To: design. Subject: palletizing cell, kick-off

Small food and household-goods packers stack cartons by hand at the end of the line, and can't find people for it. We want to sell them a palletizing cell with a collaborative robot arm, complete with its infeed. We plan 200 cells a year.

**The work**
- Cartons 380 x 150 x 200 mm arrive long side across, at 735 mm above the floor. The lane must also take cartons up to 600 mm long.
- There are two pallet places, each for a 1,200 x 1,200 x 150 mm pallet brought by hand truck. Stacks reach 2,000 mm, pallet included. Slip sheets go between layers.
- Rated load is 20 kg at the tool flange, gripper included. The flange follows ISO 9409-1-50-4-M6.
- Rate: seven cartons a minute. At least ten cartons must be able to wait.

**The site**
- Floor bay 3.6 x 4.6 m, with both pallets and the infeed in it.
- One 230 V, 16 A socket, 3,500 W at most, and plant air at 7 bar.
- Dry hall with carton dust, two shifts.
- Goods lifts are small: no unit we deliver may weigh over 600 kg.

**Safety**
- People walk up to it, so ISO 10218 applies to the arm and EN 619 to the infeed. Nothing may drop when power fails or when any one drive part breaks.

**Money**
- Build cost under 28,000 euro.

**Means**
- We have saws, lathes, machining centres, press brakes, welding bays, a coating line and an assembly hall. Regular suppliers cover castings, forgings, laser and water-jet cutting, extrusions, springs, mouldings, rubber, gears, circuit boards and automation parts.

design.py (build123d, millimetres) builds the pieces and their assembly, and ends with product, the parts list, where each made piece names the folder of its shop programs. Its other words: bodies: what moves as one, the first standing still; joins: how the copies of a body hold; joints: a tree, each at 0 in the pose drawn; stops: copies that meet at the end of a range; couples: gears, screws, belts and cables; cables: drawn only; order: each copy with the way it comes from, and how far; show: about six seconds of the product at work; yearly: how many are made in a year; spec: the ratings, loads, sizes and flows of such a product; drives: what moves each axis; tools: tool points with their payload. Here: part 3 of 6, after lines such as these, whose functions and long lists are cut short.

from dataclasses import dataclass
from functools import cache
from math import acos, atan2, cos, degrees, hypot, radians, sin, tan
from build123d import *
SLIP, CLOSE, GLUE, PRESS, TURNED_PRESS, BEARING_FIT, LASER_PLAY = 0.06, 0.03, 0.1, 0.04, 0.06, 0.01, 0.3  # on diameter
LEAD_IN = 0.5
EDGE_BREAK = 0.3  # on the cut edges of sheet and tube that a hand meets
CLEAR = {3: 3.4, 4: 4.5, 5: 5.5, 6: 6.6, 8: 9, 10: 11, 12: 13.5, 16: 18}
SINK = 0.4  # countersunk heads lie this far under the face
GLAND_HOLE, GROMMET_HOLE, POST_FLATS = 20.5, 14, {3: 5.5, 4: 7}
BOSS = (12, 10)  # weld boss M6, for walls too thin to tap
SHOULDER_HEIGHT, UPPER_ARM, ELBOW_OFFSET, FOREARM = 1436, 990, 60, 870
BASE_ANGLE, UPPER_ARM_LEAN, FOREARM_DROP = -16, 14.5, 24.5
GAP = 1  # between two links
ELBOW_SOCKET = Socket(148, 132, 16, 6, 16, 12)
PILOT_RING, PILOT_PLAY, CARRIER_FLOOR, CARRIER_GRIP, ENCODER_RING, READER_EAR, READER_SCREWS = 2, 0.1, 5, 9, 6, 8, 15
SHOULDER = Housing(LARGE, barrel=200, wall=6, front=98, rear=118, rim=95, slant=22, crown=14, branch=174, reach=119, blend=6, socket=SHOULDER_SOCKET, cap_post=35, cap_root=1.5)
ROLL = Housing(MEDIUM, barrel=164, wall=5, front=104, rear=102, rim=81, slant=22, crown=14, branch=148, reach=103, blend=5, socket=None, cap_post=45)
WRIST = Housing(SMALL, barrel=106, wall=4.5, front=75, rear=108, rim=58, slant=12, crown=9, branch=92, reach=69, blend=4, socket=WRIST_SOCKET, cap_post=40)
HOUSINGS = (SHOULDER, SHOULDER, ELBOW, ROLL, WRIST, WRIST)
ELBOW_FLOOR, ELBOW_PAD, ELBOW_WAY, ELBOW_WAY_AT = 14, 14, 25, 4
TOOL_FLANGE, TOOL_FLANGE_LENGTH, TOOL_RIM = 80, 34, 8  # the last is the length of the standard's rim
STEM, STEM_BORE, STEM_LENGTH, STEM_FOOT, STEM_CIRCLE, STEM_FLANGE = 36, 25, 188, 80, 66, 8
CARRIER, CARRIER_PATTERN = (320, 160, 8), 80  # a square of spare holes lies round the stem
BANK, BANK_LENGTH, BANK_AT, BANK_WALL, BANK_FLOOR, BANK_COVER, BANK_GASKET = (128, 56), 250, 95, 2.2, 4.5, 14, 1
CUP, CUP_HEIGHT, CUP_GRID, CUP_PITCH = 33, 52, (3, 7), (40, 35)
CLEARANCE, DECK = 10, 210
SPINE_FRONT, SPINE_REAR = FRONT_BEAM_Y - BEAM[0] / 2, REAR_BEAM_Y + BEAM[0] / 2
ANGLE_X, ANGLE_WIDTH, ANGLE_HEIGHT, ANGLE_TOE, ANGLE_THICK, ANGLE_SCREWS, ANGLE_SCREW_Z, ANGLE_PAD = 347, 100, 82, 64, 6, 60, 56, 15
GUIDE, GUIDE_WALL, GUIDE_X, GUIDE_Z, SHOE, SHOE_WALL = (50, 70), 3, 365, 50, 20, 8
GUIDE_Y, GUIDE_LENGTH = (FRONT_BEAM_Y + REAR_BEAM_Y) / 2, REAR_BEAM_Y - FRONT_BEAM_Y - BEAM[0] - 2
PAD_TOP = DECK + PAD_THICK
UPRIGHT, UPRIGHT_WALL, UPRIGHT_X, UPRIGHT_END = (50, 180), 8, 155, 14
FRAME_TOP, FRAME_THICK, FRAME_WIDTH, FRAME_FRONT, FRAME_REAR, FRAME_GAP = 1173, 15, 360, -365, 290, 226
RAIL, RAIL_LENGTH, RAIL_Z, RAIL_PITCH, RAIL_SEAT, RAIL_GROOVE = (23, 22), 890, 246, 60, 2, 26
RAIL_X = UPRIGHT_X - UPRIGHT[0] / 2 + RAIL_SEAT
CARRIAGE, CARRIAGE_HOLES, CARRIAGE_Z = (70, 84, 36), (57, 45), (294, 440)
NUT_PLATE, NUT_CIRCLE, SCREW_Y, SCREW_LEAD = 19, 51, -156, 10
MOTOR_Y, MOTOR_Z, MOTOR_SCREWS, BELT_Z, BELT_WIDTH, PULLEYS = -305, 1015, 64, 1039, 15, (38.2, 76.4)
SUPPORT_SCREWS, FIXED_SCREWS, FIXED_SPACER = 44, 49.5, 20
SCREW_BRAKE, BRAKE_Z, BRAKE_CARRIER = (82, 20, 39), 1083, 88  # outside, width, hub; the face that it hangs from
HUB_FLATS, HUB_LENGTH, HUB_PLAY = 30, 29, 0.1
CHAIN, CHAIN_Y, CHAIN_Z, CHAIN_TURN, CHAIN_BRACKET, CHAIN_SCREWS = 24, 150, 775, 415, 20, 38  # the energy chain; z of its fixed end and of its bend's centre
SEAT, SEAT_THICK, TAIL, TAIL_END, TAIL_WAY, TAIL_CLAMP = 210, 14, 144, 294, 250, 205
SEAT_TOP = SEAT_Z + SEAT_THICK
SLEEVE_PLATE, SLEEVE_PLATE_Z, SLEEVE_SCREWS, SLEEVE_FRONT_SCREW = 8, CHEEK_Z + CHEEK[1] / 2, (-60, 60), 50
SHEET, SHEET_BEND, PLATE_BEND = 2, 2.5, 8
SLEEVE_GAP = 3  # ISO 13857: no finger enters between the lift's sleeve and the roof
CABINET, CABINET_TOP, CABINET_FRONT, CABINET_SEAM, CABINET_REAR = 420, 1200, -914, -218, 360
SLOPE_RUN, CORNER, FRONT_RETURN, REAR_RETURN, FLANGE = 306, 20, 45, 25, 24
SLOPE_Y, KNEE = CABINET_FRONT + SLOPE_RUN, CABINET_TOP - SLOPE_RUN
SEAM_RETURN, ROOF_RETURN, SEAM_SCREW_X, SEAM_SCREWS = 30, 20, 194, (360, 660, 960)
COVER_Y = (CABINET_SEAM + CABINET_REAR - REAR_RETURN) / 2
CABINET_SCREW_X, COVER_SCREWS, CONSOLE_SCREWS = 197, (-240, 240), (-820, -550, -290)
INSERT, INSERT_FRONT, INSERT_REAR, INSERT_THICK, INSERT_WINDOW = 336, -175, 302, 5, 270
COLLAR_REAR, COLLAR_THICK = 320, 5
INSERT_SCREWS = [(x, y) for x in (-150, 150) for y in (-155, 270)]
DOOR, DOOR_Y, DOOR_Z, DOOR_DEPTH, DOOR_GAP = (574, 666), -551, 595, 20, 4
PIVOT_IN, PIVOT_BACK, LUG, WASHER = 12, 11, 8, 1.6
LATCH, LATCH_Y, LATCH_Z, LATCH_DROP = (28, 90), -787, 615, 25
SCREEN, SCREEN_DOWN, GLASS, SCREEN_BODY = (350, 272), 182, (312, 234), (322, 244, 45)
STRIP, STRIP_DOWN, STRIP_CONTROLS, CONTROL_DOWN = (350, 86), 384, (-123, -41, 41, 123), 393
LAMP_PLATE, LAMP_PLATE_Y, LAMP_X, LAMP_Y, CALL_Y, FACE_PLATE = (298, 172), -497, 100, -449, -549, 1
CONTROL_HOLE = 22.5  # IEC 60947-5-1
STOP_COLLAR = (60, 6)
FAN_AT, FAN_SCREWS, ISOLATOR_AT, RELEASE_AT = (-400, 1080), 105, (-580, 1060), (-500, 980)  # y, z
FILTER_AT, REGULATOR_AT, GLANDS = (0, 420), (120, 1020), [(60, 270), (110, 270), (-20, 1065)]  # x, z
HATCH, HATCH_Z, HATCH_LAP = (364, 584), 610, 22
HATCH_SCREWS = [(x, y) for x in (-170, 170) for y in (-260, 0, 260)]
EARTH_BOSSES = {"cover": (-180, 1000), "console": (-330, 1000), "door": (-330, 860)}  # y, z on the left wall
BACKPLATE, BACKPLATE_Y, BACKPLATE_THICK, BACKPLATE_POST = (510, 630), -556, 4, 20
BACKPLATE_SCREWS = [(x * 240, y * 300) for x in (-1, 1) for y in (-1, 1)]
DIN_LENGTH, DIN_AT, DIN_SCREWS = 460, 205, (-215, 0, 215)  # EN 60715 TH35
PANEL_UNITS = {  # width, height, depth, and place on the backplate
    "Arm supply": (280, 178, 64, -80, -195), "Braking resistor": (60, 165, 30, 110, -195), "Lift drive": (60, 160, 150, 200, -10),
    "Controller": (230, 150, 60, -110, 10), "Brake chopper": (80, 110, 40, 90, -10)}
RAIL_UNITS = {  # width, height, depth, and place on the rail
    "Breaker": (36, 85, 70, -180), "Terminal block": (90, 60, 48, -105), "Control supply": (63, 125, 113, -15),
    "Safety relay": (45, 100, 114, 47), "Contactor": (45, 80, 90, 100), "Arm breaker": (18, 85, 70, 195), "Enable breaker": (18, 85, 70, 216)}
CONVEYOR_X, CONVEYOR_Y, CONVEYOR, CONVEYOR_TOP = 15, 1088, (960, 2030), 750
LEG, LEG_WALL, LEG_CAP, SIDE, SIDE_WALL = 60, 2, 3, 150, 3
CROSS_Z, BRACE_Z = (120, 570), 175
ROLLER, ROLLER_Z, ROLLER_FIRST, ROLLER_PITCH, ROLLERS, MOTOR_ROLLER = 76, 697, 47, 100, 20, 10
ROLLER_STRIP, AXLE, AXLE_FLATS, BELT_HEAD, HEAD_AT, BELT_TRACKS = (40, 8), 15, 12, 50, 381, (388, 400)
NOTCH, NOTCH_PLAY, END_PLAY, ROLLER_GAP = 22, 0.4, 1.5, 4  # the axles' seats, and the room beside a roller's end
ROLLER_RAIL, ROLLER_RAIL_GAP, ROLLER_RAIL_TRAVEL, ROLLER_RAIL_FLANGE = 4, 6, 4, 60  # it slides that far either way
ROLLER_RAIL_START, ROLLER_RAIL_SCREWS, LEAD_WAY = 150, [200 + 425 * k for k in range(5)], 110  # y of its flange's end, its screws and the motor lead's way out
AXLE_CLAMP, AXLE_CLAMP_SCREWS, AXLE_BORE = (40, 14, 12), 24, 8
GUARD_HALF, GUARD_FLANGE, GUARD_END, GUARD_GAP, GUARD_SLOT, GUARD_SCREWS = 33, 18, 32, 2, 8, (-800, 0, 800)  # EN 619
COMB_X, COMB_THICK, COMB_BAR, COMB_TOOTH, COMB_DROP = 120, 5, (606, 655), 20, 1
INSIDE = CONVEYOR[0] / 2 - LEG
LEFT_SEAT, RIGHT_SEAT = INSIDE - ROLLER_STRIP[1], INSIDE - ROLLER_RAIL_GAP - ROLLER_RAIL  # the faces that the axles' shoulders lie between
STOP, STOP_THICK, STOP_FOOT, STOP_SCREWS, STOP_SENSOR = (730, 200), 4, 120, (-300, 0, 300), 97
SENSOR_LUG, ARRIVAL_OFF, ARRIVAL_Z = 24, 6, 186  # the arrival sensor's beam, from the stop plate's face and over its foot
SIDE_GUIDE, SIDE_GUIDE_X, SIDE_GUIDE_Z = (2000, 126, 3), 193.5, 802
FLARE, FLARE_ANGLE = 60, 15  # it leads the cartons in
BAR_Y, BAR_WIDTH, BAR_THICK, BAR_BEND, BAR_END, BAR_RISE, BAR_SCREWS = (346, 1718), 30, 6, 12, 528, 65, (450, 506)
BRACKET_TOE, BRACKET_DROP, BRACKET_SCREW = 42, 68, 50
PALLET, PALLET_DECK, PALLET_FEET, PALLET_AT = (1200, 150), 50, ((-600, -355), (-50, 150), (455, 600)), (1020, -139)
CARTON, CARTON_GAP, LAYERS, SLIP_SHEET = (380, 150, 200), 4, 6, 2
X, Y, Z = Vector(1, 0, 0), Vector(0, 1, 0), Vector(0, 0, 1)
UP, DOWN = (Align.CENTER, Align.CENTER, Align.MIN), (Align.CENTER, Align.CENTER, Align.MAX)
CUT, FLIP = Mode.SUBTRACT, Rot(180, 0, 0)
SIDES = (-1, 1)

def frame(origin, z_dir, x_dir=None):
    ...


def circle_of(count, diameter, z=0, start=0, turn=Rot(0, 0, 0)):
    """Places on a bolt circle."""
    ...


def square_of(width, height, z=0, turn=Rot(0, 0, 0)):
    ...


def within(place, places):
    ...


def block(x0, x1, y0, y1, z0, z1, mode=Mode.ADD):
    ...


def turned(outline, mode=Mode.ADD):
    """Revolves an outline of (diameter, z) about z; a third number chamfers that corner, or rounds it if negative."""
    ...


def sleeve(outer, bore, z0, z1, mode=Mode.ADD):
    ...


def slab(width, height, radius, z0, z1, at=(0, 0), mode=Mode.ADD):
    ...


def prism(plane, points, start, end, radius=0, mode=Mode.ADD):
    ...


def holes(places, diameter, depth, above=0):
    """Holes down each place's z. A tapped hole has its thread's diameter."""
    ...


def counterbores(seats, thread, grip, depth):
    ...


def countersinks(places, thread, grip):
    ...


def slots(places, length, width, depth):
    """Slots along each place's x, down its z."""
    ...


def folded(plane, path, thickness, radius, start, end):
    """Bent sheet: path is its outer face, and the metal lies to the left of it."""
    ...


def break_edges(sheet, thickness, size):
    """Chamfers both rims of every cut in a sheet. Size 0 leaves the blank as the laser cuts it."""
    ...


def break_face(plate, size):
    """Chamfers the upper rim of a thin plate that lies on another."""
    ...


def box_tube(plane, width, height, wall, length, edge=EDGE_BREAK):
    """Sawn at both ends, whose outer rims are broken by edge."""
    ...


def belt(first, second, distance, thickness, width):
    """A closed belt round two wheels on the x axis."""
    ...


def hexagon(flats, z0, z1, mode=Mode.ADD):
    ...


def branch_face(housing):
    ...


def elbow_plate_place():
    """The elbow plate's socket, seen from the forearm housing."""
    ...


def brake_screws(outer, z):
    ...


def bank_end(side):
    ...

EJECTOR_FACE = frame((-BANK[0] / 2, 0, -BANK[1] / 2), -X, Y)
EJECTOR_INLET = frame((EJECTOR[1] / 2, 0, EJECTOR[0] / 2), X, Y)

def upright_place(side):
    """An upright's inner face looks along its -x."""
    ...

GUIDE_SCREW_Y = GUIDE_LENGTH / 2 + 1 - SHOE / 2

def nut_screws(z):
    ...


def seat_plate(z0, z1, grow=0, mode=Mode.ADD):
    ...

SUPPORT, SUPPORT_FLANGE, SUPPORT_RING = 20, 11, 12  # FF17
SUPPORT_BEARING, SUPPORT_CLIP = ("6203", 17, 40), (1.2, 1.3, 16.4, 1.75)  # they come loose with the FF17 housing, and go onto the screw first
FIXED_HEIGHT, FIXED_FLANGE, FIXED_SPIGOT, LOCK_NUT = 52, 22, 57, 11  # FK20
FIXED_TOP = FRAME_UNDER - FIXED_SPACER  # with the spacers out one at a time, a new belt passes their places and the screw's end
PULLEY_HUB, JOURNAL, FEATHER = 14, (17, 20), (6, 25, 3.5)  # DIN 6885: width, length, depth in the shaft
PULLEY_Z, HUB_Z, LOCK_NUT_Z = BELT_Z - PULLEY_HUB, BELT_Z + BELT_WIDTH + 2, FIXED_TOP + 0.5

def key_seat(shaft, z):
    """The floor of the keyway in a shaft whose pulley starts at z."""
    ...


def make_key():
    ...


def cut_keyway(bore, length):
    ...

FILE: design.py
@cache
def make_brake_carrier():
    """It is centred on the thrust bearing's spigot and drawn against its flange by the bearing's screws. The brake hangs in a ring on its underside, z = 0."""
    bore, ring, top = FIXED_SPIGOT + SLIP, SCREW_BRAKE[0] + SLIP, FIXED_TOP - FIXED_FLANGE - BRAKE_Z
    with BuildPart() as carrier:
        turned([(bore, 0), (ring, 0), (ring, -PILOT_RING, 0.3), (BRAKE_CARRIER, -PILOT_RING, LEAD_IN), (BRAKE_CARRIER, top, LEAD_IN), (bore, top, LEAD_IN)])
        holes(square_of(FIXED_SCREWS, FIXED_SCREWS, top), 6, 20)
        holes(within(FLIP, brake_screws(SCREW_BRAKE[0], 0)), 3, 12)
    return carrier.part


NUT_FLANGE, NUT_BODY, CATCH_NUT = 12, 73, (40, 25.6, 12)  # the catch nut's outside, bore and height


def catch_screws(z):
    return circle_of(3, 33, z, 90)


@cache
def make_ball_nut():
    with BuildPart() as nut:
        turned([(25.1, -NUT_FLANGE), (62, -NUT_FLANGE), (62, 0), (40, 0), (40, NUT_BODY, 1), (25.1, NUT_BODY)])
        for side in SIDES:
            block(-40, 40, side * 24, side * 40, -NUT_FLANGE, 0, CUT)
        holes(nut_screws(-NUT_FLANGE), CLEAR[6], NUT_FLANGE)
        holes(catch_screws(NUT_BODY), 3, 9)
    return nut.part


@cache
def make_catch_nut():
    """It stands on the ball nut. Its thread, which isn't drawn, runs free in the screw's grooves and carries the column if the balls are lost."""
    outer, bore, height = CATCH_NUT
    with BuildPart() as catch:
        turned([(bore, 0), (outer, 0), (outer, height, LEAD_IN), (bore, height)])
        holes(catch_screws(height), CLEAR[3], height)
    return catch.part


@cache
def make_support_housing():
    """The bearing's outer ring floats in its bore."""
    bore = SUPPORT_BEARING[2] + 2 * BEARING_FIT
    with BuildPart() as unit:
        slab(62, 62, 6, 0, SUPPORT_FLANGE)
        Cylinder(25, SUPPORT, align=UP)
        turned([(0, 0), (bore, 0), (bore, SUPPORT - 1), (bore + 2, SUPPORT), (0, SUPPORT)], CUT)
        holes(square_of(SUPPORT_SCREWS, SUPPORT_SCREWS, SUPPORT_FLANGE), CLEAR[5], SUPPORT_FLANGE)
    return unit.part


def thrust_sleeve(play):
    return [(30 + play, 12 - play / 2), (40 + play, 12 - play / 2), (40 + play, 40 + play / 2), (30 + play, 40 + play / 2)]


@cache
def make_thrust_bearing():
    with BuildPart() as unit:
        slab(68, 68, 5, FIXED_HEIGHT - FIXED_FLANGE, FIXED_HEIGHT)
        Cylinder(FIXED_SPIGOT / 2, FIXED_HEIGHT, align=UP)
        turned([(0, 0), (30.1, 0), *thrust_sleeve(0.1), (30.1, FIXED_HEIGHT), (0, FIXED_HEIGHT)], CUT)
        holes(square_of(FIXED_SCREWS, FIXED_SCREWS, FIXED_HEIGHT), CLEAR[6], FIXED_FLANGE)
    return unit.part


@cache
def make_thrust_sleeve():
    """The inner rings with their collars; the lock nut draws them onto the brake's hub, the pulley and the pulse wheel."""
    foot = FIXED_TOP - FIXED_HEIGHT
    bore, low, top = JOURNAL[1] + 2 * BEARING_FIT, HUB_Z + HUB_LENGTH - foot, LOCK_NUT_Z - foot
    with BuildPart() as rings:
        turned([(bore, low), (30, low), *thrust_sleeve(0), (30, top), (bore, top)])
    return rings.part


PULLEY_HUBS, MOTOR_SHAFT, SET_SCREW = (38, 50), 19, frame((0, 0, PULLEY_HUB / 2), X)


@cache
def make_pulley(pitch, hub, bore):
    low, high = PULLEY_HUB - 0.5, PULLEY_HUB + BELT_WIDTH + 0.5
    with BuildPart() as pulley:
        turned([(bore + SLIP, 0), (hub, 0), (hub, low - 1.5), (pitch + 6, low - 1.5), (pitch + 6, low), (pitch, low), (pitch, high), (pitch + 6, high),
                (pitch + 6, high + 1.5), (bore + SLIP, high + 1.5)])
        cut_keyway(bore, high + 1.5)
        holes([SET_SCREW], 5, 0, above=hub / 2)
    return pulley.part


@cache
def make_lift_belt():
    with BuildPart() as part:
        belt(*PULLEYS, SCREW_Y - MOTOR_Y, 2.5, BELT_WIDTH)
    return part.part


MOTOR_LENGTH, MOTOR_FLANGE = 185, 10


@cache
def make_lift_motor():
    with BuildPart() as motor:
        slab(80, 80, 5, -MOTOR_FLANGE, 0)
        prism(Plane.XY, [(40, -12), (40, 12), (12, 40), (-12, 40), (-40, 12), (-40, -12), (-12, -40), (12, -40)], -MOTOR_LENGTH, -MOTOR_FLANGE, 4)
        Cylinder(35, 3, align=UP)
        block(-12, 12, -56, -40, -170, -110)
        turned([(0, 3), (MOTOR_SHAFT + 0.1, 3), (MOTOR_SHAFT + 0.1, -30), (30.1, -30), (30.1, -60.1), (0, -60.1)], CUT)
        holes(square_of(MOTOR_SCREWS, MOTOR_SCREWS), CLEAR[6], MOTOR_FLANGE)
    return motor.part


@cache
def make_lift_motor_shaft():
    with BuildPart() as shaft:
        turned([(0, -60), (30, -60), (30, -30.1), (MOTOR_SHAFT, -30.1), (MOTOR_SHAFT, 40, LEAD_IN), (0, 40)])
        add(key_seat(MOTOR_SHAFT, PULLEY_Z - MOTOR_Z) * make_key(), mode=CUT)
    return shaft.part


# ---------------------------------------------------------------- Cabinet: the deck is z = 0

HALF, HEIGHT = CABINET / 2, CABINET_TOP - DECK


def on_slope(x, down, out=0):
    return frame((0, SLOPE_Y, HEIGHT), Z - Y, X) * Pos(x, -down, out)


def on_side(side, y, z):
    """On a side wall's outer face, with y upward."""
    return frame((side * HALF, y, z - DECK), X * side, Y * side)


def on_rear(x, z):
    return frame((x, CABINET_REAR, z - DECK), Y, -X)


def seam_screws(sides=SIDES):
    """They go in from the console's side."""
    return [frame((side * SEAM_SCREW_X, CABINET_SEAM - SHEET, z - DECK), -Y) for side in sides for z in SEAM_SCREWS]


def side_wall(side, end, screws):
    """A wall from the seam to y = end. Its flange is screwed to the deck, and its return at the seam to its neighbour's."""
    way, bend = 1 if end > CABINET_SEAM else -1, SHEET + SHEET_BEND
    wall = [(side * (HALF - FLANGE), 0), (side * HALF, 0), (side * HALF, HEIGHT)]
    post = [(side * (HALF - SEAM_RETURN), CABINET_SEAM), (side * HALF, CABINET_SEAM), (side * HALF, CABINET_SEAM + way * SEAM_RETURN)]
    folded(Plane.XZ, wall[::side], SHEET, SHEET_BEND, *sorted((-end, -CABINET_SEAM - way * bend)))
    folded(Plane.XY, post[::side * way], SHEET, SHEET_BEND, bend, HEIGHT)
    holes([Pos(side * CABINET_SCREW_X, y, SHEET) for y in screws], CLEAR[5], SHEET)
    holes(seam_screws([side]), CLEAR[6], 2 * SHEET)


def roof_return(way, top):
    """Folds a roof's edge down at the seam, between the walls' returns; the roof lies toward way"""
    half, path = HALF - SEAM_RETURN, [(CABINET_SEAM + way * ROOF_RETURN, top), (CABINET_SEAM, top), (CABINET_SEAM, top - ROOF_RETURN)]
    block(-half - SHEET, half + SHEET, CABINET_SEAM, CABINET_SEAM + way * (SHEET + SHEET_BEND), top - SHEET, top, CUT)
    folded(Plane.YZ, path[::way], SHEET, SHEET_BEND, -half, half)


def vents(place, width, count):
    slots([place * Pos(0, (k - (count - 1) / 2) * 10) for k in range(count)], width, 5, SHEET)


@cache
def make_cover_side(side, edge=EDGE_BREAK):
    with BuildPart() as wall:
        side_wall(1, CABINET_REAR - REAR_RETURN, [COVER_Y + y for y in COVER_SCREWS])
        break_edges(wall, SHEET, edge)
        if side < 0:
            mirror(about=Plane.YZ, mode=Mode.REPLACE)
    return wall.part


def regulator_screws(z=0):
    return [Pos(side * 22, 50, z) for side in SIDES]


@cache
def make_cover_rear(edge=EDGE_BREAK):
    seam = CABINET_REAR - REAR_RETURN
    with BuildPart() as wall:
        folded(Plane.XY, [(HALF, seam), (HALF, CABINET_REAR), (-HALF, CABINET_REAR), (-HALF, seam)], SHEET, SHEET_BEND, 0, HEIGHT)
        with BuildSketch(Plane(on_rear(0, HATCH_Z))):
            RectangleRounded(HATCH[0] - 2 * HATCH_LAP, HATCH[1] - 2 * HATCH_LAP, 10)
        extrude(amount=-SHEET, mode=CUT)
        break_edges(wall, SHEET, edge)
        holes([on_rear(0, HATCH_Z) * Pos(*p) for p in HATCH_SCREWS], CLEAR[6], SHEET)
        holes(within(on_rear(*REGULATOR_AT), regulator_screws()), CLEAR[4], SHEET)
        holes([on_rear(*p) for p in GLANDS], GLAND_HOLE, SHEET)
    return wall.part


FILTER_ON_HATCH = Pos(FILTER_AT[0], FILTER_AT[1] - HATCH_Z, SHEET)


@cache
def make_hatch(edge=EDGE_BREAK):
    """It opens the way to the energy chain, the glands and the cover's rear screws"""
    with BuildPart() as hatch:
        slab(*HATCH, 8, 0, SHEET)
        vents(FILTER_ON_HATCH, 90, 9)
        break_edges(hatch, SHEET, edge)
        holes(within(FILTER_ON_HATCH, square_of(FAN_SCREWS, FAN_SCREWS)), CLEAR[4], SHEET)
        holes([Pos(*p, SHEET) for p in HATCH_SCREWS], CLEAR[6], SHEET)
    return hatch.part


@cache
def make_cover_top(edge=EDGE_BREAK):
    front, rear, way = CABINET_SEAM + SHEET, CABINET_REAR - SHEET, INSERT_REAR - INSERT_FRONT + 4
    with BuildPart() as top:
        slab(CABINET - 2 * SHEET, rear - front, SHEET_BEND, -SHEET, 0, (0, (rear + front) / 2))
        slab(INSERT + 4, way, 6, -SHEET, 0, (0, (INSERT_REAR + INSERT_FRONT) / 2), CUT)
        roof_return(1, 0)
        break_edges(top, SHEET, edge)
    return top.part


@cache
def make_top_insert(edge=EDGE_BREAK):
    half, gap, tail = INSERT / 2, INSERT_WINDOW / 2, TAIL / 2 + 2 * SHEET + SLEEVE_GAP
    right = [(half, INSERT_FRONT), (half, INSERT_REAR), (tail, INSERT_REAR), (tail, gap), (gap, gap), (gap, -gap)]
    with BuildPart() as insert:
        prism(Plane.XY, right + [(-x, y) for x, y in right[::-1]], -INSERT_THICK, 0, 4)
        break_edges(insert, INSERT_THICK, edge)
        countersinks([Pos(*p) for p in INSERT_SCREWS], 4, INSERT_THICK)
    return insert.part


@cache
def make_collar():
    """The dark floor of the insert's window: it closes the roof up to the lift's sleeve."""
    with BuildPart() as collar:
        slab(INSERT, COLLAR_REAR - INSERT_FRONT, 4, 0, COLLAR_THICK, (0, (COLLAR_REAR + INSERT_FRONT) / 2))
        seat_plate(0, COLLAR_THICK, SHEET + SLEEVE_GAP, CUT)
        holes([Pos(*p, COLLAR_THICK) for p in INSERT_SCREWS], CLEAR[4], COLLAR_THICK)
    return collar.part


def isolator_screws(z=0):
    return square_of(36, 36, z)


@cache
def make_console_side(side, edge=EDGE_BREAK):
    with BuildPart() as wall:
        side_wall(side, CABINET_FRONT + FRONT_RETURN, CONSOLE_SCREWS)
        prism(Plane.YZ, [(SLOPE_Y, HEIGHT), (CABINET_FRONT, HEIGHT), (CABINET_FRONT, KNEE - DECK)], -HALF, HALF, mode=CUT)
        if side < 0:
            block(-HALF, 0, DOOR_Y - DOOR[0] / 2 - DOOR_GAP, DOOR_Y + DOOR[0] / 2 + DOOR_GAP, DOOR_Z - DECK - DOOR[1] / 2 - DOOR_GAP, DOOR_Z - DECK + DOOR[1] / 2 + DOOR_GAP, CUT)
        else:
            vents(on_side(1, *FAN_AT), 90, 9)
            holes(within(on_side(1, *FAN_AT), square_of(FAN_SCREWS, FAN_SCREWS)) + within(on_side(1, *ISOLATOR_AT), isolator_screws()), CLEAR[4], SHEET)
            holes([on_side(1, *ISOLATOR_AT)], 12.5, SHEET)
            holes([on_side(1, *RELEASE_AT)], CONTROL_HOLE, SHEET)
        break_edges(wall, SHEET, edge)
    return wall.part


@cache
def make_console_front(edge=EDGE_BREAK):
    """Its top edge climbs round both corners to meet the slope."""
    seam, knee, inner = CABINET_FRONT + FRONT_RETURN, KNEE - DECK, CORNER - SHEET
    with BuildPart() as wall:
        folded(Plane.XY, [(-HALF, seam), (-HALF, CABINET_FRONT), (HALF, CABINET_FRONT), (HALF, seam)], SHEET, inner, 0, knee + FRONT_RETURN)
        block(CORNER - HALF, HALF - CORNER, CABINET_FRONT, seam, knee + SHEET, HEIGHT, CUT)
        prism(Plane.YZ, [(CABINET_FRONT + CORNER, knee + CORNER), (seam, knee + FRONT_RETURN), (CABINET_FRONT + CORNER, knee + FRONT_RETURN)], -HALF, HALF, mode=CUT)
        for side in SIDES:
            cuts = []
            for angle in range(0, 91, 15):
                way = Vector(side * cos(radians(angle)), -sin(radians(angle)))
                at = Vector(side * (HALF - CORNER), CABINET_FRONT + CORNER, knee + CORNER - inner * sin(radians(angle)))
                cuts.append(Face(Wire.make_polygon([at + way * r + Z * h for r, h in ((inner - 2, 0), (CORNER + 2, 0), (CORNER + 2, 60), (inner - 2, 60))])))
            loft(cuts, mode=CUT)
        break_edges(wall, SHEET, edge)
    return wall.part


def screen_screws(out):
    return within(on_slope(0, SCREEN_DOWN, out), square_of(SCREEN[0] - 13, SCREEN[1] - 60, 0, FLIP))


def top_controls(y, z=0):
    return [Pos(side * LAMP_X, y, z) for side in SIDES]


@cache
def make_console_top():
    half = HALF - SHEET
    with BuildPart() as top:
        folded(Plane.YZ, [(CABINET_SEAM - SHEET, HEIGHT), (SLOPE_Y, HEIGHT), (CABINET_FRONT + SHEET, KNEE - DECK + SHEET)], SHEET, SHEET_BEND, -half, half)
        fillet(top.edges().filter_by(Axis((0, 0, 0), Z - Y)).group_by(Axis.Z)[0], CORNER + 5)
        fillet(top.edges().filter_by(Axis.Z).group_by(Axis.Y)[-1], SHEET_BEND)
        roof_return(-1, HEIGHT)
        with Locations(on_slope(0, SCREEN_DOWN)):
            Box(SCREEN_BODY[0] + 2, SCREEN_BODY[1] + 2, SHEET, align=DOWN, mode=CUT)
        holes(screen_screws(-SHEET), CLEAR[4], SHEET)
        holes([on_slope(x, CONTROL_DOWN) for x in STRIP_CONTROLS] + top_controls(LAMP_Y, HEIGHT) + top_controls(CALL_Y, HEIGHT), CONTROL_HOLE, SHEET)
    return top.part


@cache
def make_button_strip(edge=EDGE_BREAK):
    with BuildPart() as strip:
        slab(*STRIP, 10, 0, FACE_PLATE)
        break_face(strip, edge)
        holes([Pos(x, STRIP_DOWN - CONTROL_DOWN, FACE_PLATE) for x in STRIP_CONTROLS], CONTROL_HOLE, FACE_PLATE)
    return strip.part


@cache
def make_lamp_plate(edge=EDGE_BREAK):
    with BuildPart() as plate:
        slab(*LAMP_PLATE, 8, 0, FACE_PLATE)
        break_face(plate, edge)
        holes(top_controls(LAMP_Y - LAMP_PLATE_Y, FACE_PLATE) + top_controls(CALL_Y - LAMP_PLATE_Y, FACE_PLATE), CONTROL_HOLE, FACE_PLATE)
    return plate.part


PIVOT = Vector(PIVOT_IN - DOOR[0] / 2, 0, -PIVOT_BACK)
LATCH_AT = Pos(DOOR_Y - LATCH_Y, LATCH_Z - DOOR_Z)
LATCH_SCREWS = (-35, -58)


@cache
def make_door():
    """A folded pan; its face is z = 0, its y points up."""
    x, y, bend = DOOR[0] / 2, DOOR[1] / 2, SHEET + SHEET_BEND
    with BuildPart() as door:
        folded(Plane.XZ, [(x, -DOOR_DEPTH), (x, 0), (-x, 0), (-x, -DOOR_DEPTH)], SHEET, SHEET_BEND, bend - y, y - bend)
        folded(Plane.YZ, [(y, -DOOR_DEPTH), (y, 0), (-y, 0), (-y, -DOOR_DEPTH)], SHEET, SHEET_BEND, bend - x, x - bend)
        holes([frame(PIVOT + Y * side * y, Y * side) for side in SIDES], 6.2, SHEET)
        holes([LATCH_AT], 20.5, SHEET)
        holes([LATCH_AT * Pos(0, y) for y in LATCH_SCREWS], CLEAR[4], SHEET)
    return door.part


@cache
def make_door_lug():
    """It carries a pivot pin"""
    reach = PIVOT_BACK - SHEET
    with BuildPart() as lug:
        block(-reach, 13, -15, 15, 0, LUG)
        holes([Pos(0, 0, LUG)], 6, LUG)
    return lug.part


KEEPER = 3


@cache
def make_door_keeper():
    """The door closes against it, and the latch's cam turns behind it"""
    with BuildPart() as keeper:
        folded(Plane.XY, [(SHEET, 0), (DOOR_DEPTH + KEEPER, 0), (DOOR_DEPTH + KEEPER, 30)], KEEPER, 3, -30, 30)
    return keeper.part


@cache
def make_latch_case():
    with BuildPart() as case:
        slab(*LATCH, 4, 0, 7, (0, -LATCH_DROP))
        Cylinder(10, DOOR_DEPTH - 1, align=DOWN)
        holes([Pos(0, 0, 7)], 12.1, 40)
        holes([Pos(0, y) * FLIP for y in LATCH_SCREWS], 4, 6)
    return case.part


CAM_Z = -DOOR_DEPTH - KEEPER - 0.6


@cache
def make_latch_handle():
    with BuildPart() as handle:
        slab(20, LATCH[1] - 12, 4, 7.1, 12, (0, -LATCH_DROP))
        turned([(0, 7.1), (12, 7.1), (12, 0.9 - DOOR_DEPTH), (16, 0.9 - DOOR_DEPTH), (16, CAM_Z), (0, CAM_Z)])
        slab(8, 8, 0, CAM_Z - 2.8, CAM_Z)
        holes([Pos(0, 0, CAM_Z - 2.8) * FLIP], 6, 11)
    return handle.part

@cache
def make_latch_cam():
    with BuildPart() as cam:
        slab(58, 18, 6, -3, 0, (19, 0))
        slab(8.1, 8.1, 0, -3, 0, mode=CUT)
    return cam.part


def unit_screws(height, z=0):
    return [Pos(0, side * (height / 2 + 7), z) for side in SIDES]


EARTH_AT = (200, -240)


@cache
def make_backplate():
    """Its face is z = 0"""
    with BuildPart() as plate:
        slab(*BACKPLATE, 4, -BACKPLATE_THICK, 0)
        holes([Pos(*p) for p in BACKPLATE_SCREWS], CLEAR[6], BACKPLATE_THICK)
        holes([Pos(x, DIN_AT) for x in DIN_SCREWS] + [Pos(*EARTH_AT)], 4, BACKPLATE_THICK)
        for _, height, _, x, y in PANEL_UNITS.values():
            holes(within(Pos(x, y), unit_screws(height)), 4, BACKPLATE_THICK)
    return plate.part


@cache
def make_panel_unit(name):
    """A cased unit with two ears, cooling ribs and a row of terminals."""
    width, height, depth = PANEL_UNITS[name][:3]
    with BuildPart() as unit:
        slab(width, height, 2, 0, depth - 8)
        slab(width - 20, height + 28, 3, 0, 2)
        block(8 - width / 2, width / 2 - 8, height / 2 - 20, height / 2 - 6, 0, depth)
        with Locations(Pos(0, -12, depth - 8)):
            with GridLocations(1, 12, 1, int(height // 20)):
                Box(width - 20, 4, 2, align=DOWN, mode=CUT)
        holes(unit_screws(height, 2), CLEAR[4], 2)
    return unit.part


DIN_HEIGHT = 7.5


@cache
def make_din_rail():
    right = [(13.5, 0), (13.5, DIN_HEIGHT - 1), (17.5, DIN_HEIGHT - 1), (17.5, DIN_HEIGHT), (12.5, DIN_HEIGHT), (12.5, 1)]
    with BuildPart() as rail:
        prism(Plane.YZ, right + [(-y, z) for y, z in right[::-1]], -DIN_LENGTH / 2, DIN_LENGTH / 2)
        holes([Pos(x, 0, 1) for x in DIN_SCREWS], CLEAR[4], 1)
    return rail.part


@cache
def make_rail_unit(name):
    """A unit whose foot clips round the rail's lips."""
    width, height, depth = RAIL_UNITS[name][:3]
    foot = [(15.5, 4), (15.5, DIN_HEIGHT - 1), (17.5, DIN_HEIGHT - 1), (17.5, DIN_HEIGHT)]
    right = [*foot[::-1], (height / 2, 4), (height / 2, 0.7 * depth), (height / 4, 0.7 * depth), (height / 4, depth)]
    with BuildPart() as unit:
        prism(Plane.YZ, right + [(-y, z) for y, z in right[::-1]], -width / 2, width / 2)
    return unit.part


BEZEL = 9


@cache
def make_screen():
    with BuildPart() as screen:
        slab(*SCREEN, 8, 0, BEZEL)
        slab(*SCREEN_BODY[:2], 4, -SCREEN_BODY[2], 0)
        slab(*GLASS, 0, BEZEL - 2, BEZEL, mode=CUT)
        holes(square_of(SCREEN[0] - 13, SCREEN[1] - 60, 0, FLIP), 4, 7.5)
    return screen.part


@cache
def make_screen_glass():
    with BuildPart() as glass:
        slab(*GLASS, 0, 0, 2)
    return glass.part


CONTROL_BARREL = 40


@cache
def make_control(kind):
    """A device for a 22.5 mm panel hole; its collar bears on z = 0."""
    head = {"button": [(29, 0), (29, 4, 1), (22, 4), (22, 6, 1), (0, 6)], "lamp": [(32, 0), (32, 10), (30, 10), (30, 28, -14), (0, 28)],
            "stop": [(29, 0), (29, 10), (22, 10), (22, 16), (40, 16), (40, 30, -7), (0, 30)]}[kind]
    with BuildPart() as control:
        turned([(0, -CONTROL_BARREL), (20, -CONTROL_BARREL), (20, -16), (22, -16), (22, 0), *head])
    return control.part


@cache
def make_stop_collar():
    outer, height = STOP_COLLAR
    with BuildPart() as collar:
        turned([(CONTROL_HOLE, 0), (outer, 0), (outer, 2), (outer - 16, height), (CONTROL_HOLE, height)])
    return collar.part


@cache
def make_fan(depth):
    """A 120 mm fan, or the flat frame of its inlet filter."""
    with BuildPart() as fan:
        slab(120, 120, 6, -depth, 0)
        sleeve(112, 44, -depth + 3, 0, CUT)
        with BuildSketch(Plane.XY.offset(-depth)):
            with PolarLocations(39, 6):
                Circle(16)
        extrude(amount=3, mode=CUT)
        holes(square_of(FAN_SCREWS, FAN_SCREWS), 4, depth)
    return fan.part


def spindle_outline(play):
    return [(0, -20 - play), (16 + 2 * play, -20 - play), (16 + 2 * play, -6 + play), (11.5 + 2 * play, -6 + play), (11.5 + 2 * play, 0), (0, 0)]


@cache
def make_isolator():
    with BuildPart() as switch:
        slab(52, 64, 3, -60, 0)
        turned(spindle_outline(0.05), CUT)
        holes(isolator_screws(), 4, 12)
    return switch.part


@cache
def make_isolator_spindle():
    with BuildPart() as spindle:
        turned(spindle_outline(0))
        slab(8, 8, 1, 0, SHEET + 10)
        holes([Pos(0, 0, SHEET + 10)], 4, 9)
    return spindle.part


@cache
def make_isolator_knob():
    """Its bar passes over the heads of the switch's screws."""
    with BuildPart() as knob:
        Cylinder(20, 12, align=UP)
        slab(12, 46, 4, 4, 28)
        slab(8.1, 8.1, 0, 0, 9, mode=CUT)
        counterbores([Pos(0, 0, 12)], 4, 3, 16)
    return knob.part


@cache
def make_regulator():
    with BuildPart() as unit:
        block(-30, 30, 25, 65, 0, 50)
        with Locations(frame((0, 0, 28), Y)):
            Cylinder(20, 200)
        with Locations(frame((-30, 45, 28), -X)):  # plug for the plant's air, ISO 6150 B
            Cylinder(6, 24, align=UP)
        with Locations((0, 45, 50)):
            Cylinder(18, 12, align=UP)
        holes([p * FLIP for p in regulator_screws()], 4, 10)
    return unit.part


@cache
def make_gland():
    with BuildPart() as gland:
        turned([(12, -10), (20, -10), (20, 0), (22, 0), (22, 26, -5), (12, 26)])
        hexagon(24, 0, 5)
        holes([Pos(0, 0, 5)], 12, 5)
    return gland.part


@cache
def make_mains_plug():
    """IEC 60309, 16 A"""
    with BuildPart() as plug:
        turned([(0, 0), (24, 0), (30, 25), (54, 45), (54, 95), (43.5, 95), (43.5, 132), (38, 132), (38, 100), (0, 100)])
        with Locations(*circle_of(3, 17.5, 100)):
            Cylinder(2.5, 28, align=UP)
    return plug.part


# ---------------------------------------------------------------- Conveyor: its front is y = 0

BETWEEN_LEGS = CONVEYOR[1] - 2 * LEG
ROLLER_Y = [ROLLER_FIRST + ROLLER_PITCH * k for k in range(ROLLERS)]
STOP_Z = CROSS_Z[1] + LEG / 2
MID_ROLLER, NOTCH_Z, STRIP_ENDS = (ROLLER_Y[0] + ROLLER_Y[-1]) / 2, ROLLER_Z - AXLE / 2, (15, ROLLER_Y[-1] + 22)
ON_MEMBER = Pos(-INSIDE - LEG / 2, -CONVEYOR[1] / 2, -CONVEYOR_TOP)  # from the conveyor to its right side member
RAIL_BOSSES = [frame((INSIDE + LEG / 2, y, CONVEYOR_TOP - SIDE), -Z, X) for y in ROLLER_RAIL_SCREWS]
LEAD_WAYS = [frame((INSIDE, ROLLER_Y[MOTOR_ROLLER], ROLLER_Z), -X), frame((INSIDE + LEG / 2, LEAD_WAY, CONVEYOR_TOP - SIDE), -Z)]
GUARD_SCREW_Z = GUARD_HALF + GUARD_FLANGE / 2


@cache
def make_frame_tube(length, bosses=()):
    """Legs, braces and cross tubes lie along x."""
    with BuildPart() as tube:
        box_tube(Plane.YZ, LEG, LEG, LEG_WALL, length)
        if bosses:
            holes([Pos(x, 0, LEG / 2) for x in bosses], BOSS[0], LEG_WALL)
    return tube.part


@cache
def make_leg_cap():
    with BuildPart() as cap:
        slab(LEG, LEG, 2 * LEG_WALL, -LEG_CAP, 0)
        slab(LEG - 7, LEG - 7, LEG_WALL, -LEG_CAP - 15, -LEG_CAP)
        for depth in (5, 10, 15):  # ribs, as they lie bent in the tube
            slab(LEG - 2 * LEG_WALL + TURNED_PRESS, LEG - 2 * LEG_WALL + TURNED_PRESS, LEG_WALL, -LEG_CAP - depth, 1.5 - LEG_CAP - depth)
        slab(LEG - 10, LEG - 10, 2, -LEG_CAP - 15, -LEG_CAP, mode=CUT)
    return cap.part


def member_bosses(side):
    return [p for y in BAR_Y for p in within(Pos(0, y - CONVEYOR[1] / 2), [Pos(), frame((side * LEG / 2, 0, -BRACKET_SCREW), X * side)])]


@cache
def make_side_member(side):
    """Its top is z = 0."""
    with BuildPart() as member:
        box_tube(Plane((0, 0, -SIDE / 2), X, -Y), LEG, SIDE, SIDE_WALL, BETWEEN_LEGS)
        holes(member_bosses(side), BOSS[0], SIDE_WALL)
        if side < 0:  # for the belt guards
            holes([frame((LEG / 2, MID_ROLLER + y - CONVEYOR[1] / 2, ROLLER_Z + half * GUARD_SCREW_Z - CONVEYOR_TOP), X) for y in GUARD_SCREWS for half in SIDES], 4, SIDE_WALL)
        else:  # for the roller rail, and for the motor roller's leads, which run inside
            holes(within(ON_MEMBER, RAIL_BOSSES), BOSS[0], SIDE_WALL)
            holes(within(ON_MEMBER, LEAD_WAYS), GROMMET_HOLE, SIDE_WALL)
    return member.part


def cut_notches():
    """The rollers' axles drop into them"""
    half, top = (AXLE_FLATS + NOTCH_PLAY) / 2, NOTCH_Z + NOTCH
    right = [(half, NOTCH_Z), (half, top - 2), (half + 2, top)]
    with BuildSketch(Plane.YZ) as notches:
        with Locations(*[(y, 0) for y in ROLLER_Y]):
            Polygon(*right, *[(-y, z) for y, z in right[::-1]], align=None)
    extrude(notches.sketch, INSIDE, both=True, mode=CUT)


@cache
def make_roller_strip():
    """Welded to the left side member, it is the datum of the rollers and their belts"""
    with BuildPart() as strip:
        block(-INSIDE, -LEFT_SEAT, *STRIP_ENDS, NOTCH_Z + NOTCH - ROLLER_STRIP[0], NOTCH_Z + NOTCH)
        cut_notches()
    return strip.part


@cache
def make_roller_rail(edge=EDGE_BREAK):
    """An angle screwed under the right side member. Its slots take up the welded frame's 3 mm either way: it is set to the axles' end play"""
    top, low = NOTCH_Z + NOTCH, CONVEYOR_TOP - SIDE - ROLLER_RAIL
    with BuildPart() as rail:
        folded(Plane.XZ, [(RIGHT_SEAT, top), (RIGHT_SEAT, low), (RIGHT_SEAT + ROLLER_RAIL_FLANGE, low)], ROLLER_RAIL, 5, -ROLLER_Y[-1], -ROLLER_RAIL_START)
        block(RIGHT_SEAT, RIGHT_SEAT + ROLLER_RAIL, *STRIP_ENDS, STOP_Z + 20, top)
        cut_notches()
        break_edges(rail, ROLLER_RAIL, edge)
        slots([p * Pos(0, 0, ROLLER_RAIL) for p in RAIL_BOSSES], CLEAR[6] + 2 * ROLLER_RAIL_TRAVEL, CLEAR[6], ROLLER_RAIL)
    return rail.part


def axle_clamp_screws(z):
    return [Pos(side * AXLE_CLAMP_SCREWS / 2, 0, z) for side in SIDES]


@cache
def make_axle_jaw(width, hole):
    """Two screws squeeze the motor axle's square between a saddle, which is welded to the roller rail, and a cap"""
    with BuildPart() as jaw:
        slab(AXLE_CLAMP[0], width, 1, 0, AXLE_CLAMP[2])
        holes(axle_clamp_screws(AXLE_CLAMP[2]), hole, AXLE_CLAMP[2])
    return jaw.part


def roller_end(motor):
    """The plain end; the motor roller's stands back for the clamp."""
    return ROLLER_GAP + (AXLE_CLAMP[1] if motor else 0) - RIGHT_SEAT


@cache
def make_roller(motor=False):
    """A sleeved tube with a two-track belt head, drawn as one, though a driven roller's hub slips between them; it lies along z."""
    plain, end, head = roller_end(motor), LEFT_SEAT - ROLLER_GAP, HEAD_AT
    with BuildPart() as roller:
        turned([(AXLE + 0.1, plain), (ROLLER, plain, 2), (ROLLER, head, 2), (BELT_HEAD, head), (BELT_HEAD, end), (AXLE + 0.1, end),
                (AXLE + 0.1, head - 20), (ROLLER - 6, head - 20), (ROLLER - 6, plain + 20), (AXLE + 0.1, plain + 20)])
    return roller.part


@cache
def make_axle(motor=False):
    """Each end has two flats. The motor's plain end is a hollow square, which takes its torque and lets its leads out."""
    plain, head, left, right = roller_end(motor), HEAD_AT, INSIDE - 1, -RIGHT_SEAT - ROLLER_RAIL - (0 if motor else END_PLAY)
    core = [(AXLE, 20), (ROLLER - 8, 20), (ROLLER - 8, head - 60), (AXLE, head - 60)] if motor else []
    with BuildPart() as axle:
        turned([(0, right), (AXLE, right), (AXLE, plain + 20.1), (24, plain + 20.1), (24, plain + 31), (AXLE, plain + 31), *core,
                (AXLE, head - 30), (24, head - 30), (24, head - 20.1), (AXLE, head - 20.1), (AXLE, left), (0, left)])
        for flat in SIDES:
            block(flat * AXLE_FLATS / 2, flat * AXLE, -AXLE, AXLE, LEFT_SEAT - END_PLAY / 2, left, CUT)
            block(flat * AXLE_FLATS / 2, flat * AXLE, -AXLE, AXLE, plain - 2 if motor else END_PLAY / 2 - RIGHT_SEAT, right, CUT)
            if motor:
                block(-AXLE, AXLE, flat * AXLE_FLATS / 2, flat * AXLE, plain - 2, right, CUT)
        if motor:
            holes([Pos(0, 0, right) * FLIP], AXLE_BORE, plain - right)
    return axle.part


@cache
def make_roller_belt():
    with BuildPart() as part:
        belt(BELT_HEAD, BELT_HEAD, ROLLER_PITCH, 2.5, 5)
    return part.part


def guard_screws():
    return [frame((SHEET - INSIDE, y, GUARD_SCREW_Z), X, Y) for y in GUARD_SCREWS]


@cache
def make_belt_guard(edge=EDGE_BREAK):
    """One over the belts and one under them close every nip; the rollers' axes lie in z = 0"""
    wall, half = -HEAD_AT - GUARD_GAP, ROLLER_Y[-1] - MID_ROLLER + GUARD_END
    with BuildPart() as guard:
        folded(Plane.XZ, [(wall, 0.5), (wall, GUARD_HALF), (SHEET - INSIDE, GUARD_HALF), (SHEET - INSIDE, GUARD_HALF + GUARD_FLANGE)], SHEET, SHEET_BEND, -half, half)
        holes([frame((wall, y - MID_ROLLER, 0), X) for y in ROLLER_Y], BELT_HEAD + 2 * GUARD_GAP, SHEET)
        break_edges(guard, SHEET, edge)
        slots(guard_screws(), GUARD_SLOT, CLEAR[4], SHEET)
    return guard.part


@cache
def make_lane_comb(edge=EDGE_BREAK):
    """Its teeth stand between the rollers, just under their tops, so that a short carton can't tip into a gap"""
    (low, high), top, hook = COMB_BAR, ROLLER_Z + ROLLER / 2 - COMB_DROP, STOP_FOOT + 5
    front, rear = [(LEG, CROSS_Z[1] + 20), (LEG, CROSS_Z[1] - 20), (hook + 40, CROSS_Z[1] - 20)], CONVEYOR[1] - LEG
    with BuildPart() as comb:
        with BuildSketch():
            Polygon(*front, (hook + 40, low), (rear + 10, low), (rear + 10, STOP_Z), (rear + 50, STOP_Z), (rear + 50, high), (LEG, high), (LEG, low), (hook, low),
                    (hook, CROSS_Z[1] + 20), align=None)
            with Locations(*[(y + ROLLER_PITCH / 2, (top + low + 10) / 2) for y in ROLLER_Y[:-1]]):
                SlotOverall(top - low - 10, COMB_TOOTH, rotation=90)
        extrude(amount=COMB_THICK / 2, both=True)
        break_edges(comb, COMB_THICK, edge)
    return comb.part


@cache
def make_stop_plate(edge=EDGE_BREAK):
    with BuildPart() as stop:
        folded(Plane.YZ, [(0, STOP[1]), (0, 0), (STOP_FOOT, 0)], STOP_THICK, 5, -STOP[0] / 2, STOP[0] / 2)
        break_edges(stop, STOP_THICK, edge)
        holes([Pos(x, LEG / 2, STOP_THICK) for x in STOP_SCREWS], CLEAR[6], STOP_THICK)
        holes([Pos(0, STOP_SENSOR, STOP_THICK)], 12, STOP_THICK)
    return stop.part


@cache
def make_sensor_lug():
    """Welded across the stop plate's right end, it holds the arrival sensor"""
    with BuildPart() as lug:
        slab(SENSOR_LUG, SENSOR_LUG, 4, 0, STOP_THICK)
        holes([Pos(0, 0, STOP_THICK)], 12, STOP_THICK)
    return lug.part


@cache
def make_guide_rail(edge=EDGE_BREAK):
    """Its length lies along x, and its flared end leans to +z."""
    (length, height, thick), flare = SIDE_GUIDE, Vector(FLARE, 0).rotate(Axis.Z, FLARE_ANGLE)
    knee = Vector(length / 2 - flare.X, -thick / 2)
    with BuildPart() as rail:
        folded(Plane.XZ, [(-length / 2, -thick / 2), knee, knee + flare], thick, 2 * thick, -height / 2, height / 2)
        fillet(rail.edges().group_by(Axis.X)[0].filter_by(Axis.Z), 4)
        break_edges(rail, thick, edge)
    return rail.part


@cache
def make_guide_bar(edge=EDGE_BREAK):
    """It lies on z = 0, and slides under its two screws to suit the carton."""
    heel = SIDE_GUIDE_X + SIDE_GUIDE[2] / 2
    with BuildPart() as bar:
        folded(Plane.XZ, [(heel, BAR_RISE), (heel, 0), (BAR_END, 0)], BAR_THICK, BAR_BEND, -BAR_WIDTH / 2, BAR_WIDTH / 2)
        slots([Pos(BAR_END - 125, 0, BAR_THICK)], 226, CLEAR[6], BAR_THICK)
        break_edges(bar, BAR_THICK, edge)
    return bar.part


@cache
def make_bar_bracket():
    with BuildPart() as bracket:
        folded(Plane.XZ, [(BRACKET_TOE, 0), (0, 0), (0, -BRACKET_DROP)], BAR_THICK, BAR_BEND, -BAR_WIDTH / 2, BAR_WIDTH / 2)
        holes([Pos(BAR_SCREWS[1] - CONVEYOR[0] / 2, 0)], 6, BAR_THICK)
        holes([frame((BAR_THICK, 0, -BRACKET_SCREW), X)], CLEAR[6], BAR_THICK)
    return bracket.part


# ---------------------------------------------------------------- The work


@cache
def make_pallet():
    half = PALLET[0] / 2
    with BuildPart() as pallet:
        block(-half, half, -half, half, PALLET[1] - PALLET_DECK, PALLET[1])
        for x0, x1 in PALLET_FEET:
            block(x0, x1, -half, half, 0, PALLET[1])
    return pallet.part


@cache
def make_carton():
    with BuildPart() as carton:
        Box(*CARTON, align=UP)
    return carton.part


@cache
def make_slip_sheet():
    with BuildPart() as sheet:
        Box(PALLET[0], PALLET[0], SLIP_SHEET, align=DOWN)
    return sheet.part


# ---------------------------------------------------------------- Where everything sits

ARM = Rot(0, 0, BASE_ANGLE)
ALONG_UPPER = Vector(sin(radians(UPPER_ARM_LEAN)), 0, cos(radians(UPPER_ARM_LEAN)))
ALONG_FORE = Vector(cos(radians(FOREARM_DROP)), 0, -sin(radians(FOREARM_DROP)))
SHOULDER_AT = Z * SHOULDER_HEIGHT
ELBOW_AT = SHOULDER_AT + ALONG_UPPER * UPPER_ARM
ROLL_AT = ELBOW_AT + Y.cross(ALONG_FORE) * ELBOW_OFFSET
WRIST_AT = ROLL_AT + ALONG_FORE * FOREARM
WRIST_OFFSET = WRIST.front + GAP + WRIST.reach
JOINTS = [ARM * frame(*axes) for axes in (  # each housing's front face
    (SHOULDER_AT - Z * SHOULDER.front, -Z, Y),
    (SHOULDER_AT + Y * (SHOULDER.reach + GAP), -Y, ALONG_UPPER),
    (ELBOW_AT + Y * (ROLL.reach + ELBOW_FLOOR + ELBOW_SOCKET.depth + GAP), -Y, -ALONG_UPPER),
    (ROLL_AT + ALONG_FORE * ROLL.front, ALONG_FORE, Y),
    (WRIST_AT + Y * WRIST.front, Y, -ALONG_FORE),
    (WRIST_AT + Y * WRIST_OFFSET - Z * WRIST.front, -Z, -Y))]
BRANCHES = [joint * branch_face(housing) for joint, housing in zip(JOINTS, HOUSINGS)]
OUTPUTS = [  # the socket that each joint turns
    frame(JOINTS[0].position - Z * GAP, -Z, X), BRANCHES[0], JOINTS[3] * elbow_plate_place(),
    JOINTS[3] * Pos(0, 0, GAP), BRANCHES[5], frame(JOINTS[5].position - Z * GAP, -Z, X)]
BOARDS = [joint * Pos(0, 0, housing.drive.board_top) * FLIP for joint, housing in zip(JOINTS, HOUSINGS)]
STEM_AT = Pos(OUTPUTS[5].position - Z * (TOOL_FLANGE_LENGTH + STEM_LENGTH))
BANKS = [STEM_AT * Rot(0, 0, turn) * Pos(BANK_AT, 0, -CARRIER[2]) for turn in (0, 180)]
BANK_ENDS = [bank * bank_end(side) for bank in BANKS for side in SIDES]
EJECTORS = [bank * EJECTOR_FACE * Rot(0, 0, turn) for bank, turn in zip(BANKS, (0, 180))]  # both inlets face the same way
TEE_AT, CONNECTOR_AT = (at * EJECTOR_INLET for at in EJECTORS)
REDUCER_AT = BRANCHES[4] * Pos(0, 16, -150)  # it hangs in the hose, inside the forearm tube
TOOL_POINT = STEM_AT.position - Z * (CARRIER[2] + BANK[1] + CUP_HEIGHT)
ON_DECK = Pos(0, 0, DECK)
ON_PAD, ON_FRAME, ON_SEAT = Pos(0, 0, PAD_TOP), Pos(0, 0, FRAME_TOP), Pos(0, 0, SEAT_TOP)
RAILS = [upright_place(side) * frame((RAIL_X - UPRIGHT_X, 0, RAIL_Z), -X, Z) for side in SIDES]
CARRIAGES = [rail * Pos(z - RAIL_Z, 0) for rail in RAILS for z in CARRIAGE_Z]
CLAMP_AT = ON_SEAT * Pos(0, TAIL_CLAMP)
HANGER_AT = Pos(UPRIGHT_X, UPRIGHT[1] / 2, CHAIN_Z)
CHAIN_ENDS = [Pos(UPRIGHT_X, CHAIN_Y, CHAIN_Z), Pos(0, CHAIN_Y, SLEEVE_PLATE_Z) * Rot(0, 0, 180)]  # the fixed end and the moving one
FIXED_AT = Pos(0, SCREW_Y, FIXED_TOP - FIXED_HEIGHT)
BRAKE_AT = Pos(0, SCREW_Y, BRAKE_Z) * FLIP
MOTOR_AT = Pos(0, MOTOR_Y, MOTOR_Z)
PULLEY_AT = [Pos(0, y, PULLEY_Z) for y in (MOTOR_Y, SCREW_Y)]
ANGLES = [frame((side * ANGLE_X, SPINE_FRONT, ANGLE_SCREW_Z), -Y, X) for side in SIDES]
DOOR_AT = ON_DECK * on_side(-1, DOOR_Y, DOOR_Z)
HINGE = (DOOR_AT * Pos(PIVOT)).position
LATCH_PLACE = DOOR_AT * LATCH_AT
PANEL = frame((HALF - SHEET - BACKPLATE_POST - BACKPLATE_THICK, BACKPLATE_Y, DOOR_Z), -X, -Y)
FAN, ISOLATOR, RELEASE = (ON_DECK * on_side(1, *p) for p in (FAN_AT, ISOLATOR_AT, RELEASE_AT))
HATCH_AT, REGULATOR = (ON_DECK * on_rear(*p) for p in ((0, HATCH_Z), REGULATOR_AT))
FILTER = HATCH_AT * FILTER_ON_HATCH
STRIP_PLACES = [ON_DECK * on_slope(x, CONTROL_DOWN, FACE_PLATE) for x in STRIP_CONTROLS]
LAMPS, CALLS = (top_controls(y, CABINET_TOP + FACE_PLATE) for y in (LAMP_Y, CALL_Y))
INFEED = Pos(CONVEYOR_X, CONVEYOR_Y)
LEG_X, LEG_Y = (CONVEYOR[0] - LEG) / 2, (LEG / 2, CONVEYOR[1] - LEG / 2)
ROLLER_AT = [INFEED * frame((0, y, ROLLER_Z), -X, Y) for y in ROLLER_Y]
GUARDS = [INFEED * Pos(0, MID_ROLLER, ROLLER_Z) * turn for turn in (Rot(0, 0, 0), FLIP)]
BARS = [INFEED * Pos(0, y, CONVEYOR_TOP) * Rot(0, 0, 90 - 90 * side) for side in SIDES for y in BAR_Y]
STOP_AT = INFEED * Pos(0, 0, STOP_Z)
ARRIVAL_AT = STOP_AT * frame((STOP[0] / 2, STOP_THICK + ARRIVAL_OFF, ARRIVAL_Z), X, Y)
ON_AXLE = INFEED * frame((RIGHT_SEAT - AXLE_CLAMP[1] / 2, ROLLER_Y[MOTOR_ROLLER], ROLLER_Z + AXLE_FLATS / 2), Z, Y)
PLUG = frame((720, SPINE_REAR + 180, 27), X)
INWARD, FLUSH = Pos(0, 0, -SHEET), Pos(0, 0, -BOSS[1])
EARTHED = [ON_DECK * on_side(-1, *p) * INWARD * FLIP for p in EARTH_BOSSES.values()]
GUIDE_ENDS = [Pos(side * GUIDE_X, GUIDE_Y + end * GUIDE_SCREW_Y, GUIDE_Z + GUIDE[1] / 2) for side in SIDES for end in SIDES]
MEMBERS = [INFEED * Pos(side * LEG_X, CONVEYOR[1] / 2, CONVEYOR_TOP) for side in SIDES]
SHAFTS = list(zip(PULLEY_AT, (MOTOR_SHAFT, JOURNAL[1])))


def layer_height(layer):
    return PALLET[1] + layer * CARTON[2] + layer // 2 * SLIP_SHEET


def layer_places(layer):
    """Four blocks of five cartons in a pinwheel, mirrored from layer to layer."""
    step = CARTON[1] + CARTON_GAP
    half, hand = (5 * step + CARTON[0]) / 2, -1 if layer % 2 else 1
    return [Pos(*PALLET_AT, layer_height(layer)) * Rot(0, 0, turn) * Pos(hand * (half - CARTON[0] / 2), CARTON[1] / 2 - half + k * step)
            for turn in range(0, 360, 90) for k in range(5)]


def sunk(places):
    return [p * Pos(0, 0, -SINK) for p in places]
